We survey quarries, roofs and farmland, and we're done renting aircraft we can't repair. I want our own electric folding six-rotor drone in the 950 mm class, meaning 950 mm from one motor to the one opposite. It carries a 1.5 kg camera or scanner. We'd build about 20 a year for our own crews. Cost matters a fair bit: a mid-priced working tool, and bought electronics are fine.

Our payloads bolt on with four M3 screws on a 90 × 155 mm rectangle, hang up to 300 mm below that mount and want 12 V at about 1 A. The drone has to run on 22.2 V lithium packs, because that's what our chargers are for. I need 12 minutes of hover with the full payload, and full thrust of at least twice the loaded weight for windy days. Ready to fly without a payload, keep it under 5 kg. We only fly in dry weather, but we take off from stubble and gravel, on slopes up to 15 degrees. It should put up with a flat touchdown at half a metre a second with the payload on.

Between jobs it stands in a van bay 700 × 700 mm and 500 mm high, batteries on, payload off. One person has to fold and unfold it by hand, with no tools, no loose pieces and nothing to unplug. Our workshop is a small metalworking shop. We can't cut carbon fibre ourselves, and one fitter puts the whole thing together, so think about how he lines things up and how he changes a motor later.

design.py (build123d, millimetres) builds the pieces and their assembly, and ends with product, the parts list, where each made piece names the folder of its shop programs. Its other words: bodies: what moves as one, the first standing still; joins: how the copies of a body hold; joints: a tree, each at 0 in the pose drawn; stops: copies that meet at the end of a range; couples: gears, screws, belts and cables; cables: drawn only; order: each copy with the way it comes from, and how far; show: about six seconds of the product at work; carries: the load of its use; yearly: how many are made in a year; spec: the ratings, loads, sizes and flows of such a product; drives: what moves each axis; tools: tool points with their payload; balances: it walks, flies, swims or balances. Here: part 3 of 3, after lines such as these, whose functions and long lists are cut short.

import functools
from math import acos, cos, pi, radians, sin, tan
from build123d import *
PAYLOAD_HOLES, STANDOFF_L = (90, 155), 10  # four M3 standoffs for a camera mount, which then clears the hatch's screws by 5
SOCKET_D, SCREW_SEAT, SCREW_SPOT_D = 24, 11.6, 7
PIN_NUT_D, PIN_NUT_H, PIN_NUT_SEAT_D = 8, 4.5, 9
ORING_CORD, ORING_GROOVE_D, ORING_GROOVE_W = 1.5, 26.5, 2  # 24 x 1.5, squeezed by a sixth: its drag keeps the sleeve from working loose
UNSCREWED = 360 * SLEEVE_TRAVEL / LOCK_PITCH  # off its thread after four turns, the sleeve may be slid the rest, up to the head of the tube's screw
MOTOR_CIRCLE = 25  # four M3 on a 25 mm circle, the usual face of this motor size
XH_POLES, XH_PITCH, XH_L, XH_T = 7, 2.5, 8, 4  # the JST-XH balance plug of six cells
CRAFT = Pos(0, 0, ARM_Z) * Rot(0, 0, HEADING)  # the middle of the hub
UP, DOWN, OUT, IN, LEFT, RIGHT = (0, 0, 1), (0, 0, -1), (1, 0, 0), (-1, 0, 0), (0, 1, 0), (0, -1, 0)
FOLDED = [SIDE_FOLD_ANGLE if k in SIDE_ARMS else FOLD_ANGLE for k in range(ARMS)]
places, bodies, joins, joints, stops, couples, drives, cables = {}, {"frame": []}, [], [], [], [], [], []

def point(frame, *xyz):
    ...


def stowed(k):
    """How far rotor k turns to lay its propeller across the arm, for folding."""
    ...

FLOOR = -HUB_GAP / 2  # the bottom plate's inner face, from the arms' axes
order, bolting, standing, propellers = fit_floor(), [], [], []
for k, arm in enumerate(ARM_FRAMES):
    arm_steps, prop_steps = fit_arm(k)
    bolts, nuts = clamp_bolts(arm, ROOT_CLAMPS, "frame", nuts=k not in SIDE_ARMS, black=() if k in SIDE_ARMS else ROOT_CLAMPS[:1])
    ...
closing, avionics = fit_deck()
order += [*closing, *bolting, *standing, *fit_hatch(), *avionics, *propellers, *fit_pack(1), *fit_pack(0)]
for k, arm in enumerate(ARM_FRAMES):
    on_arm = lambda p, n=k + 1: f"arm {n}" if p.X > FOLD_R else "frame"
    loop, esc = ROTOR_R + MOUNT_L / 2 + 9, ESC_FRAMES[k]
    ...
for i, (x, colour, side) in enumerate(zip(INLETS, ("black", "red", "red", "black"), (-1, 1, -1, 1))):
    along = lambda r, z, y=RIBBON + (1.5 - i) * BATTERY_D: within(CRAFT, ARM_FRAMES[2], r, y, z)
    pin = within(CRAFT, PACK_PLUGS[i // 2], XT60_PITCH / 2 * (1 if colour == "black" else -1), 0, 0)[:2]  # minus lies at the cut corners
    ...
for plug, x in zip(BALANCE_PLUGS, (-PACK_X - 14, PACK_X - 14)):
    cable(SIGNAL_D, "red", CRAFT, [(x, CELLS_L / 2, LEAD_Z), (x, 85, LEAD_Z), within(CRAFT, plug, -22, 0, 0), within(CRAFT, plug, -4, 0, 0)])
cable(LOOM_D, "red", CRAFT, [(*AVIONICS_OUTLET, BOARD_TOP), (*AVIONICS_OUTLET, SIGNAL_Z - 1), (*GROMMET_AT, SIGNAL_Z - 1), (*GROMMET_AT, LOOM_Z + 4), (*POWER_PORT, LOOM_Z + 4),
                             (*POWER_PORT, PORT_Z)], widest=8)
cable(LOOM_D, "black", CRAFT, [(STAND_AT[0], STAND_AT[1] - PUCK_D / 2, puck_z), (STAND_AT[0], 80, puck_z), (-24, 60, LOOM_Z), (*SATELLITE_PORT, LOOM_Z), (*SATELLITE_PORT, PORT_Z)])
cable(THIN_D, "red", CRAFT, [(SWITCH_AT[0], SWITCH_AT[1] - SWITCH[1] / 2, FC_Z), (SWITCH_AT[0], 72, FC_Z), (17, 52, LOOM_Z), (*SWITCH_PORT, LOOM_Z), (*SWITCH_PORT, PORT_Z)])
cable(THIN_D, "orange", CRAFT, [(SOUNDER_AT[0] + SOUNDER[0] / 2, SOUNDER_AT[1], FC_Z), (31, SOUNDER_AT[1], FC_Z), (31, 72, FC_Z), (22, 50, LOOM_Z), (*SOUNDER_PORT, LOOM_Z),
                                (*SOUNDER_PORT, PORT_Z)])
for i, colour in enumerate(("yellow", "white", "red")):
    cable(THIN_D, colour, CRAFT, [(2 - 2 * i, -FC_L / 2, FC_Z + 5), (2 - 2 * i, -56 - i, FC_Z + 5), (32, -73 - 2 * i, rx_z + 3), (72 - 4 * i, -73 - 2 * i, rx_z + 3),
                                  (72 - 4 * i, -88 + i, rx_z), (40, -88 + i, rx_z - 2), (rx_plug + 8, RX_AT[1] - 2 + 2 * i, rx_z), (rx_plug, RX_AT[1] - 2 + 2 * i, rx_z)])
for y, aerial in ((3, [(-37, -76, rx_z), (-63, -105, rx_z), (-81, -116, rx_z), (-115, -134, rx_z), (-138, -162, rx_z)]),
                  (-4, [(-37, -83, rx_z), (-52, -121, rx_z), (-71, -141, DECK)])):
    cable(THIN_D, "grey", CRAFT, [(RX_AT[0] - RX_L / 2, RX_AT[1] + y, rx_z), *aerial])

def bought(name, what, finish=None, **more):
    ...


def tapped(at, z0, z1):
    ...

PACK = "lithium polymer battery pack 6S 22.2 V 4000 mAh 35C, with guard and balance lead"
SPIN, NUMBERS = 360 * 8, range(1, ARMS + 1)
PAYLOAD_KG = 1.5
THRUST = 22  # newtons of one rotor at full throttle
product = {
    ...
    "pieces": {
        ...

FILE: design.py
        **bought("Pin nut", f"flanged nylon-insert nut M3, {PIN_NUT_D} x {PIN_NUT_H}", "stainless steel", material="stainless steel 304", grams=0.6, threads=[tapped((0, 0), 0, PIN_NUT_H)]),
        **bought("Sleeve ring", f"ORING {SOCKET_D}x{ORING_CORD}", "black rubber", material="rubber EPDM"),
        **bought("Propeller CW", "carbon propeller 390 x 140 mm, clockwise", "#2c2d31 plastic", material="carbon fibre", grams=27),
        **bought("Propeller CCW", "carbon propeller 390 x 140 mm, anticlockwise", "#2c2d31 plastic", material="carbon fibre", grams=27),
        **bought("Pack cells", PACK, "#4a4448 plastic", grams=560), **bought("Pack bumper", PACK, "#ec6420 plastic", grams=40),
        **bought("Long strap", "hook-and-loop battery strap 20 x 400, with buckle", "#1e2028 fabric", material="fabric", grams=7),
        **bought("Short strap", "hook-and-loop battery strap 20 x 300, with buckle", "#1e2028 fabric", material="fabric", grams=5),
        **bought("Pack plug", "XT60 plug, female, 60 A", "#e0b030 plastic", grams=3.5), **bought("Pack socket", "XT60 plug, male, 60 A", "#e0b030 plastic", grams=3.5),
        **bought("Balance plug", f"JST-XH balance plug, {XH_POLES} poles", "white plastic", grams=0.5),
        **bought("Drive socket", "XT30PW board socket, female, 30 A peak", "#e0b030 plastic", grams=1.5), **bought("Drive plug", "XT30U plug, male, 30 A peak", "#e0b030 plastic", grams=1),
        **bought("Phase socket", "MR30 three-pole plug, female, 30 A peak", "#e0b030 plastic", grams=1.3),
        **bought("Phase plug", "MR30 three-pole plug, male, 30 A peak", "#e0b030 plastic", grams=1.2),
        **bought("Servo plug", "JR servo plug, 2.54 pitch", "black plastic", grams=0.4), **bought("Port plug", "JST-GH plug with latch", "#3a3a3e plastic", grams=0.1),
        **bought("Cable tie", "nylon cable tie 2.5 x 100", "black plastic", material="PA6", grams=0.2),
        **bought("Clinch nut", "CLINCH M3"), **bought("Payload standoff", f"STANDOFF M3x{STANDOFF_L}"),
        **bought("Speed controller", "brushless speed controller 40 A, 2 to 6 cells, PWM input", "black plastic", grams=26),
        **bought("Flight controller", "flight controller 5 V 2 W, with gyroscope, accelerometer and barometer", "#26262a plastic", grams=38),
        **bought("Receiver", "2.4 GHz radio receiver 5 V, with two aerials", "#4f6b34 plastic", grams=12),
        **bought("Satellite receiver", "GNSS receiver with compass, 5 V", "#e6dcc0 plastic", grams=22),
        **bought("Sounder", "piezo sounder 5 V, self-adhesive", "#8d8780 plastic", grams=3),
        **bought("Safety switch", "arming push switch with lamp, 3.3 V, self-adhesive", "#8d8780 plastic", grams=2),
        **bought("Grommet", "rubber grommet 14 x 18 x 2", "black rubber", material="rubber", grams=1),
        **bought("Board spacer", "nylon spacer 3.2 x 6 x 20", "white plastic", material="PA6", grams=0.5),
        **bought("Drive fuse", "surface-mount fuse 30 A, for at least 32 V DC, 10.1 x 3.1 x 3.1", "white plastic", grams=0.3),
        **bought("Converter fuse", "surface-mount fuse 3 A, for at least 32 V DC, 6.1 x 2.7 x 2.7", "white plastic", grams=0.1),
        **bought("Converter", "step-down converter module 3 A, input to 36 V, output set to 5 or 12 V by a resistor, 9 x 7 x 4", "black plastic", grams=1),
        **bought("Output capacitor", "polymer capacitor 220 uF 16 V, 30 milliohms, 8 x 7", "aluminium", grams=0.7),
        **bought("Payload socket", "JST-XH board socket, 2 poles, 3 A", "white plastic", grams=0.3),
        **bought("Stand screw", "TAPPING 2.9x9.5"),
        **{f"Black screw M3x{length}": {"bought": f"ISO7380 M3x{length}", "finish": "#1e1e20 blackened stainless steel"} for length in (8, 35)},
        **{f"Screw M3x{length}": {"bought": f"ISO7380 M3x{length}", "finish": "stainless steel"} for length in (3, 6, 10, 12, 25, 28, 35)},
        **bought("Lock nut", "ISO10511 M3", "stainless steel"),
    },
    "bodies": bodies,
    "joins": joins,
    "joints": joints,
    "stops": stops,
    "couples": couples,
    "drives": drives,
    "balances": True,
    "tools": [{"on": "Bottom plate-1", "at": point(CRAFT, 0, 0, FLOOR - STANDOFF_L), "payload_kg": PAYLOAD_KG}],  # midway between its four standoffs
    "cables": cables,
    "order": order,
    "show": [{"move": {f"rotor {n}": SPIN + stowed(n - 1) for n in NUMBERS}, "seconds": 3.5, "steady": True},
             {"move": {f"lock {n}.turn": UNSCREWED for n in NUMBERS}, "seconds": 0.5},
             {"move": {f"fold {n}": FOLDED[n - 1] for n in NUMBERS}, "seconds": 0.9},
             {"move": {f"fold {n}": 0 for n in NUMBERS}, "seconds": 0.9},
             {"move": {f"lock {n}.turn": 0 for n in NUMBERS}, "seconds": 0.5}],
    "carries": [{"on": ["Bottom plate-1"], "newtons": round(9.81 * PAYLOAD_KG)}],
    "spec": {"grams": 4200,
             "volts": 22.2, "mates": [["Motor base-1", f"PCD {MOTOR_CIRCLE}"]],
             "loads": [{"on": f"Propeller cover-{n}", "newtons": THRUST, "way": UP} for n in NUMBERS]},
}
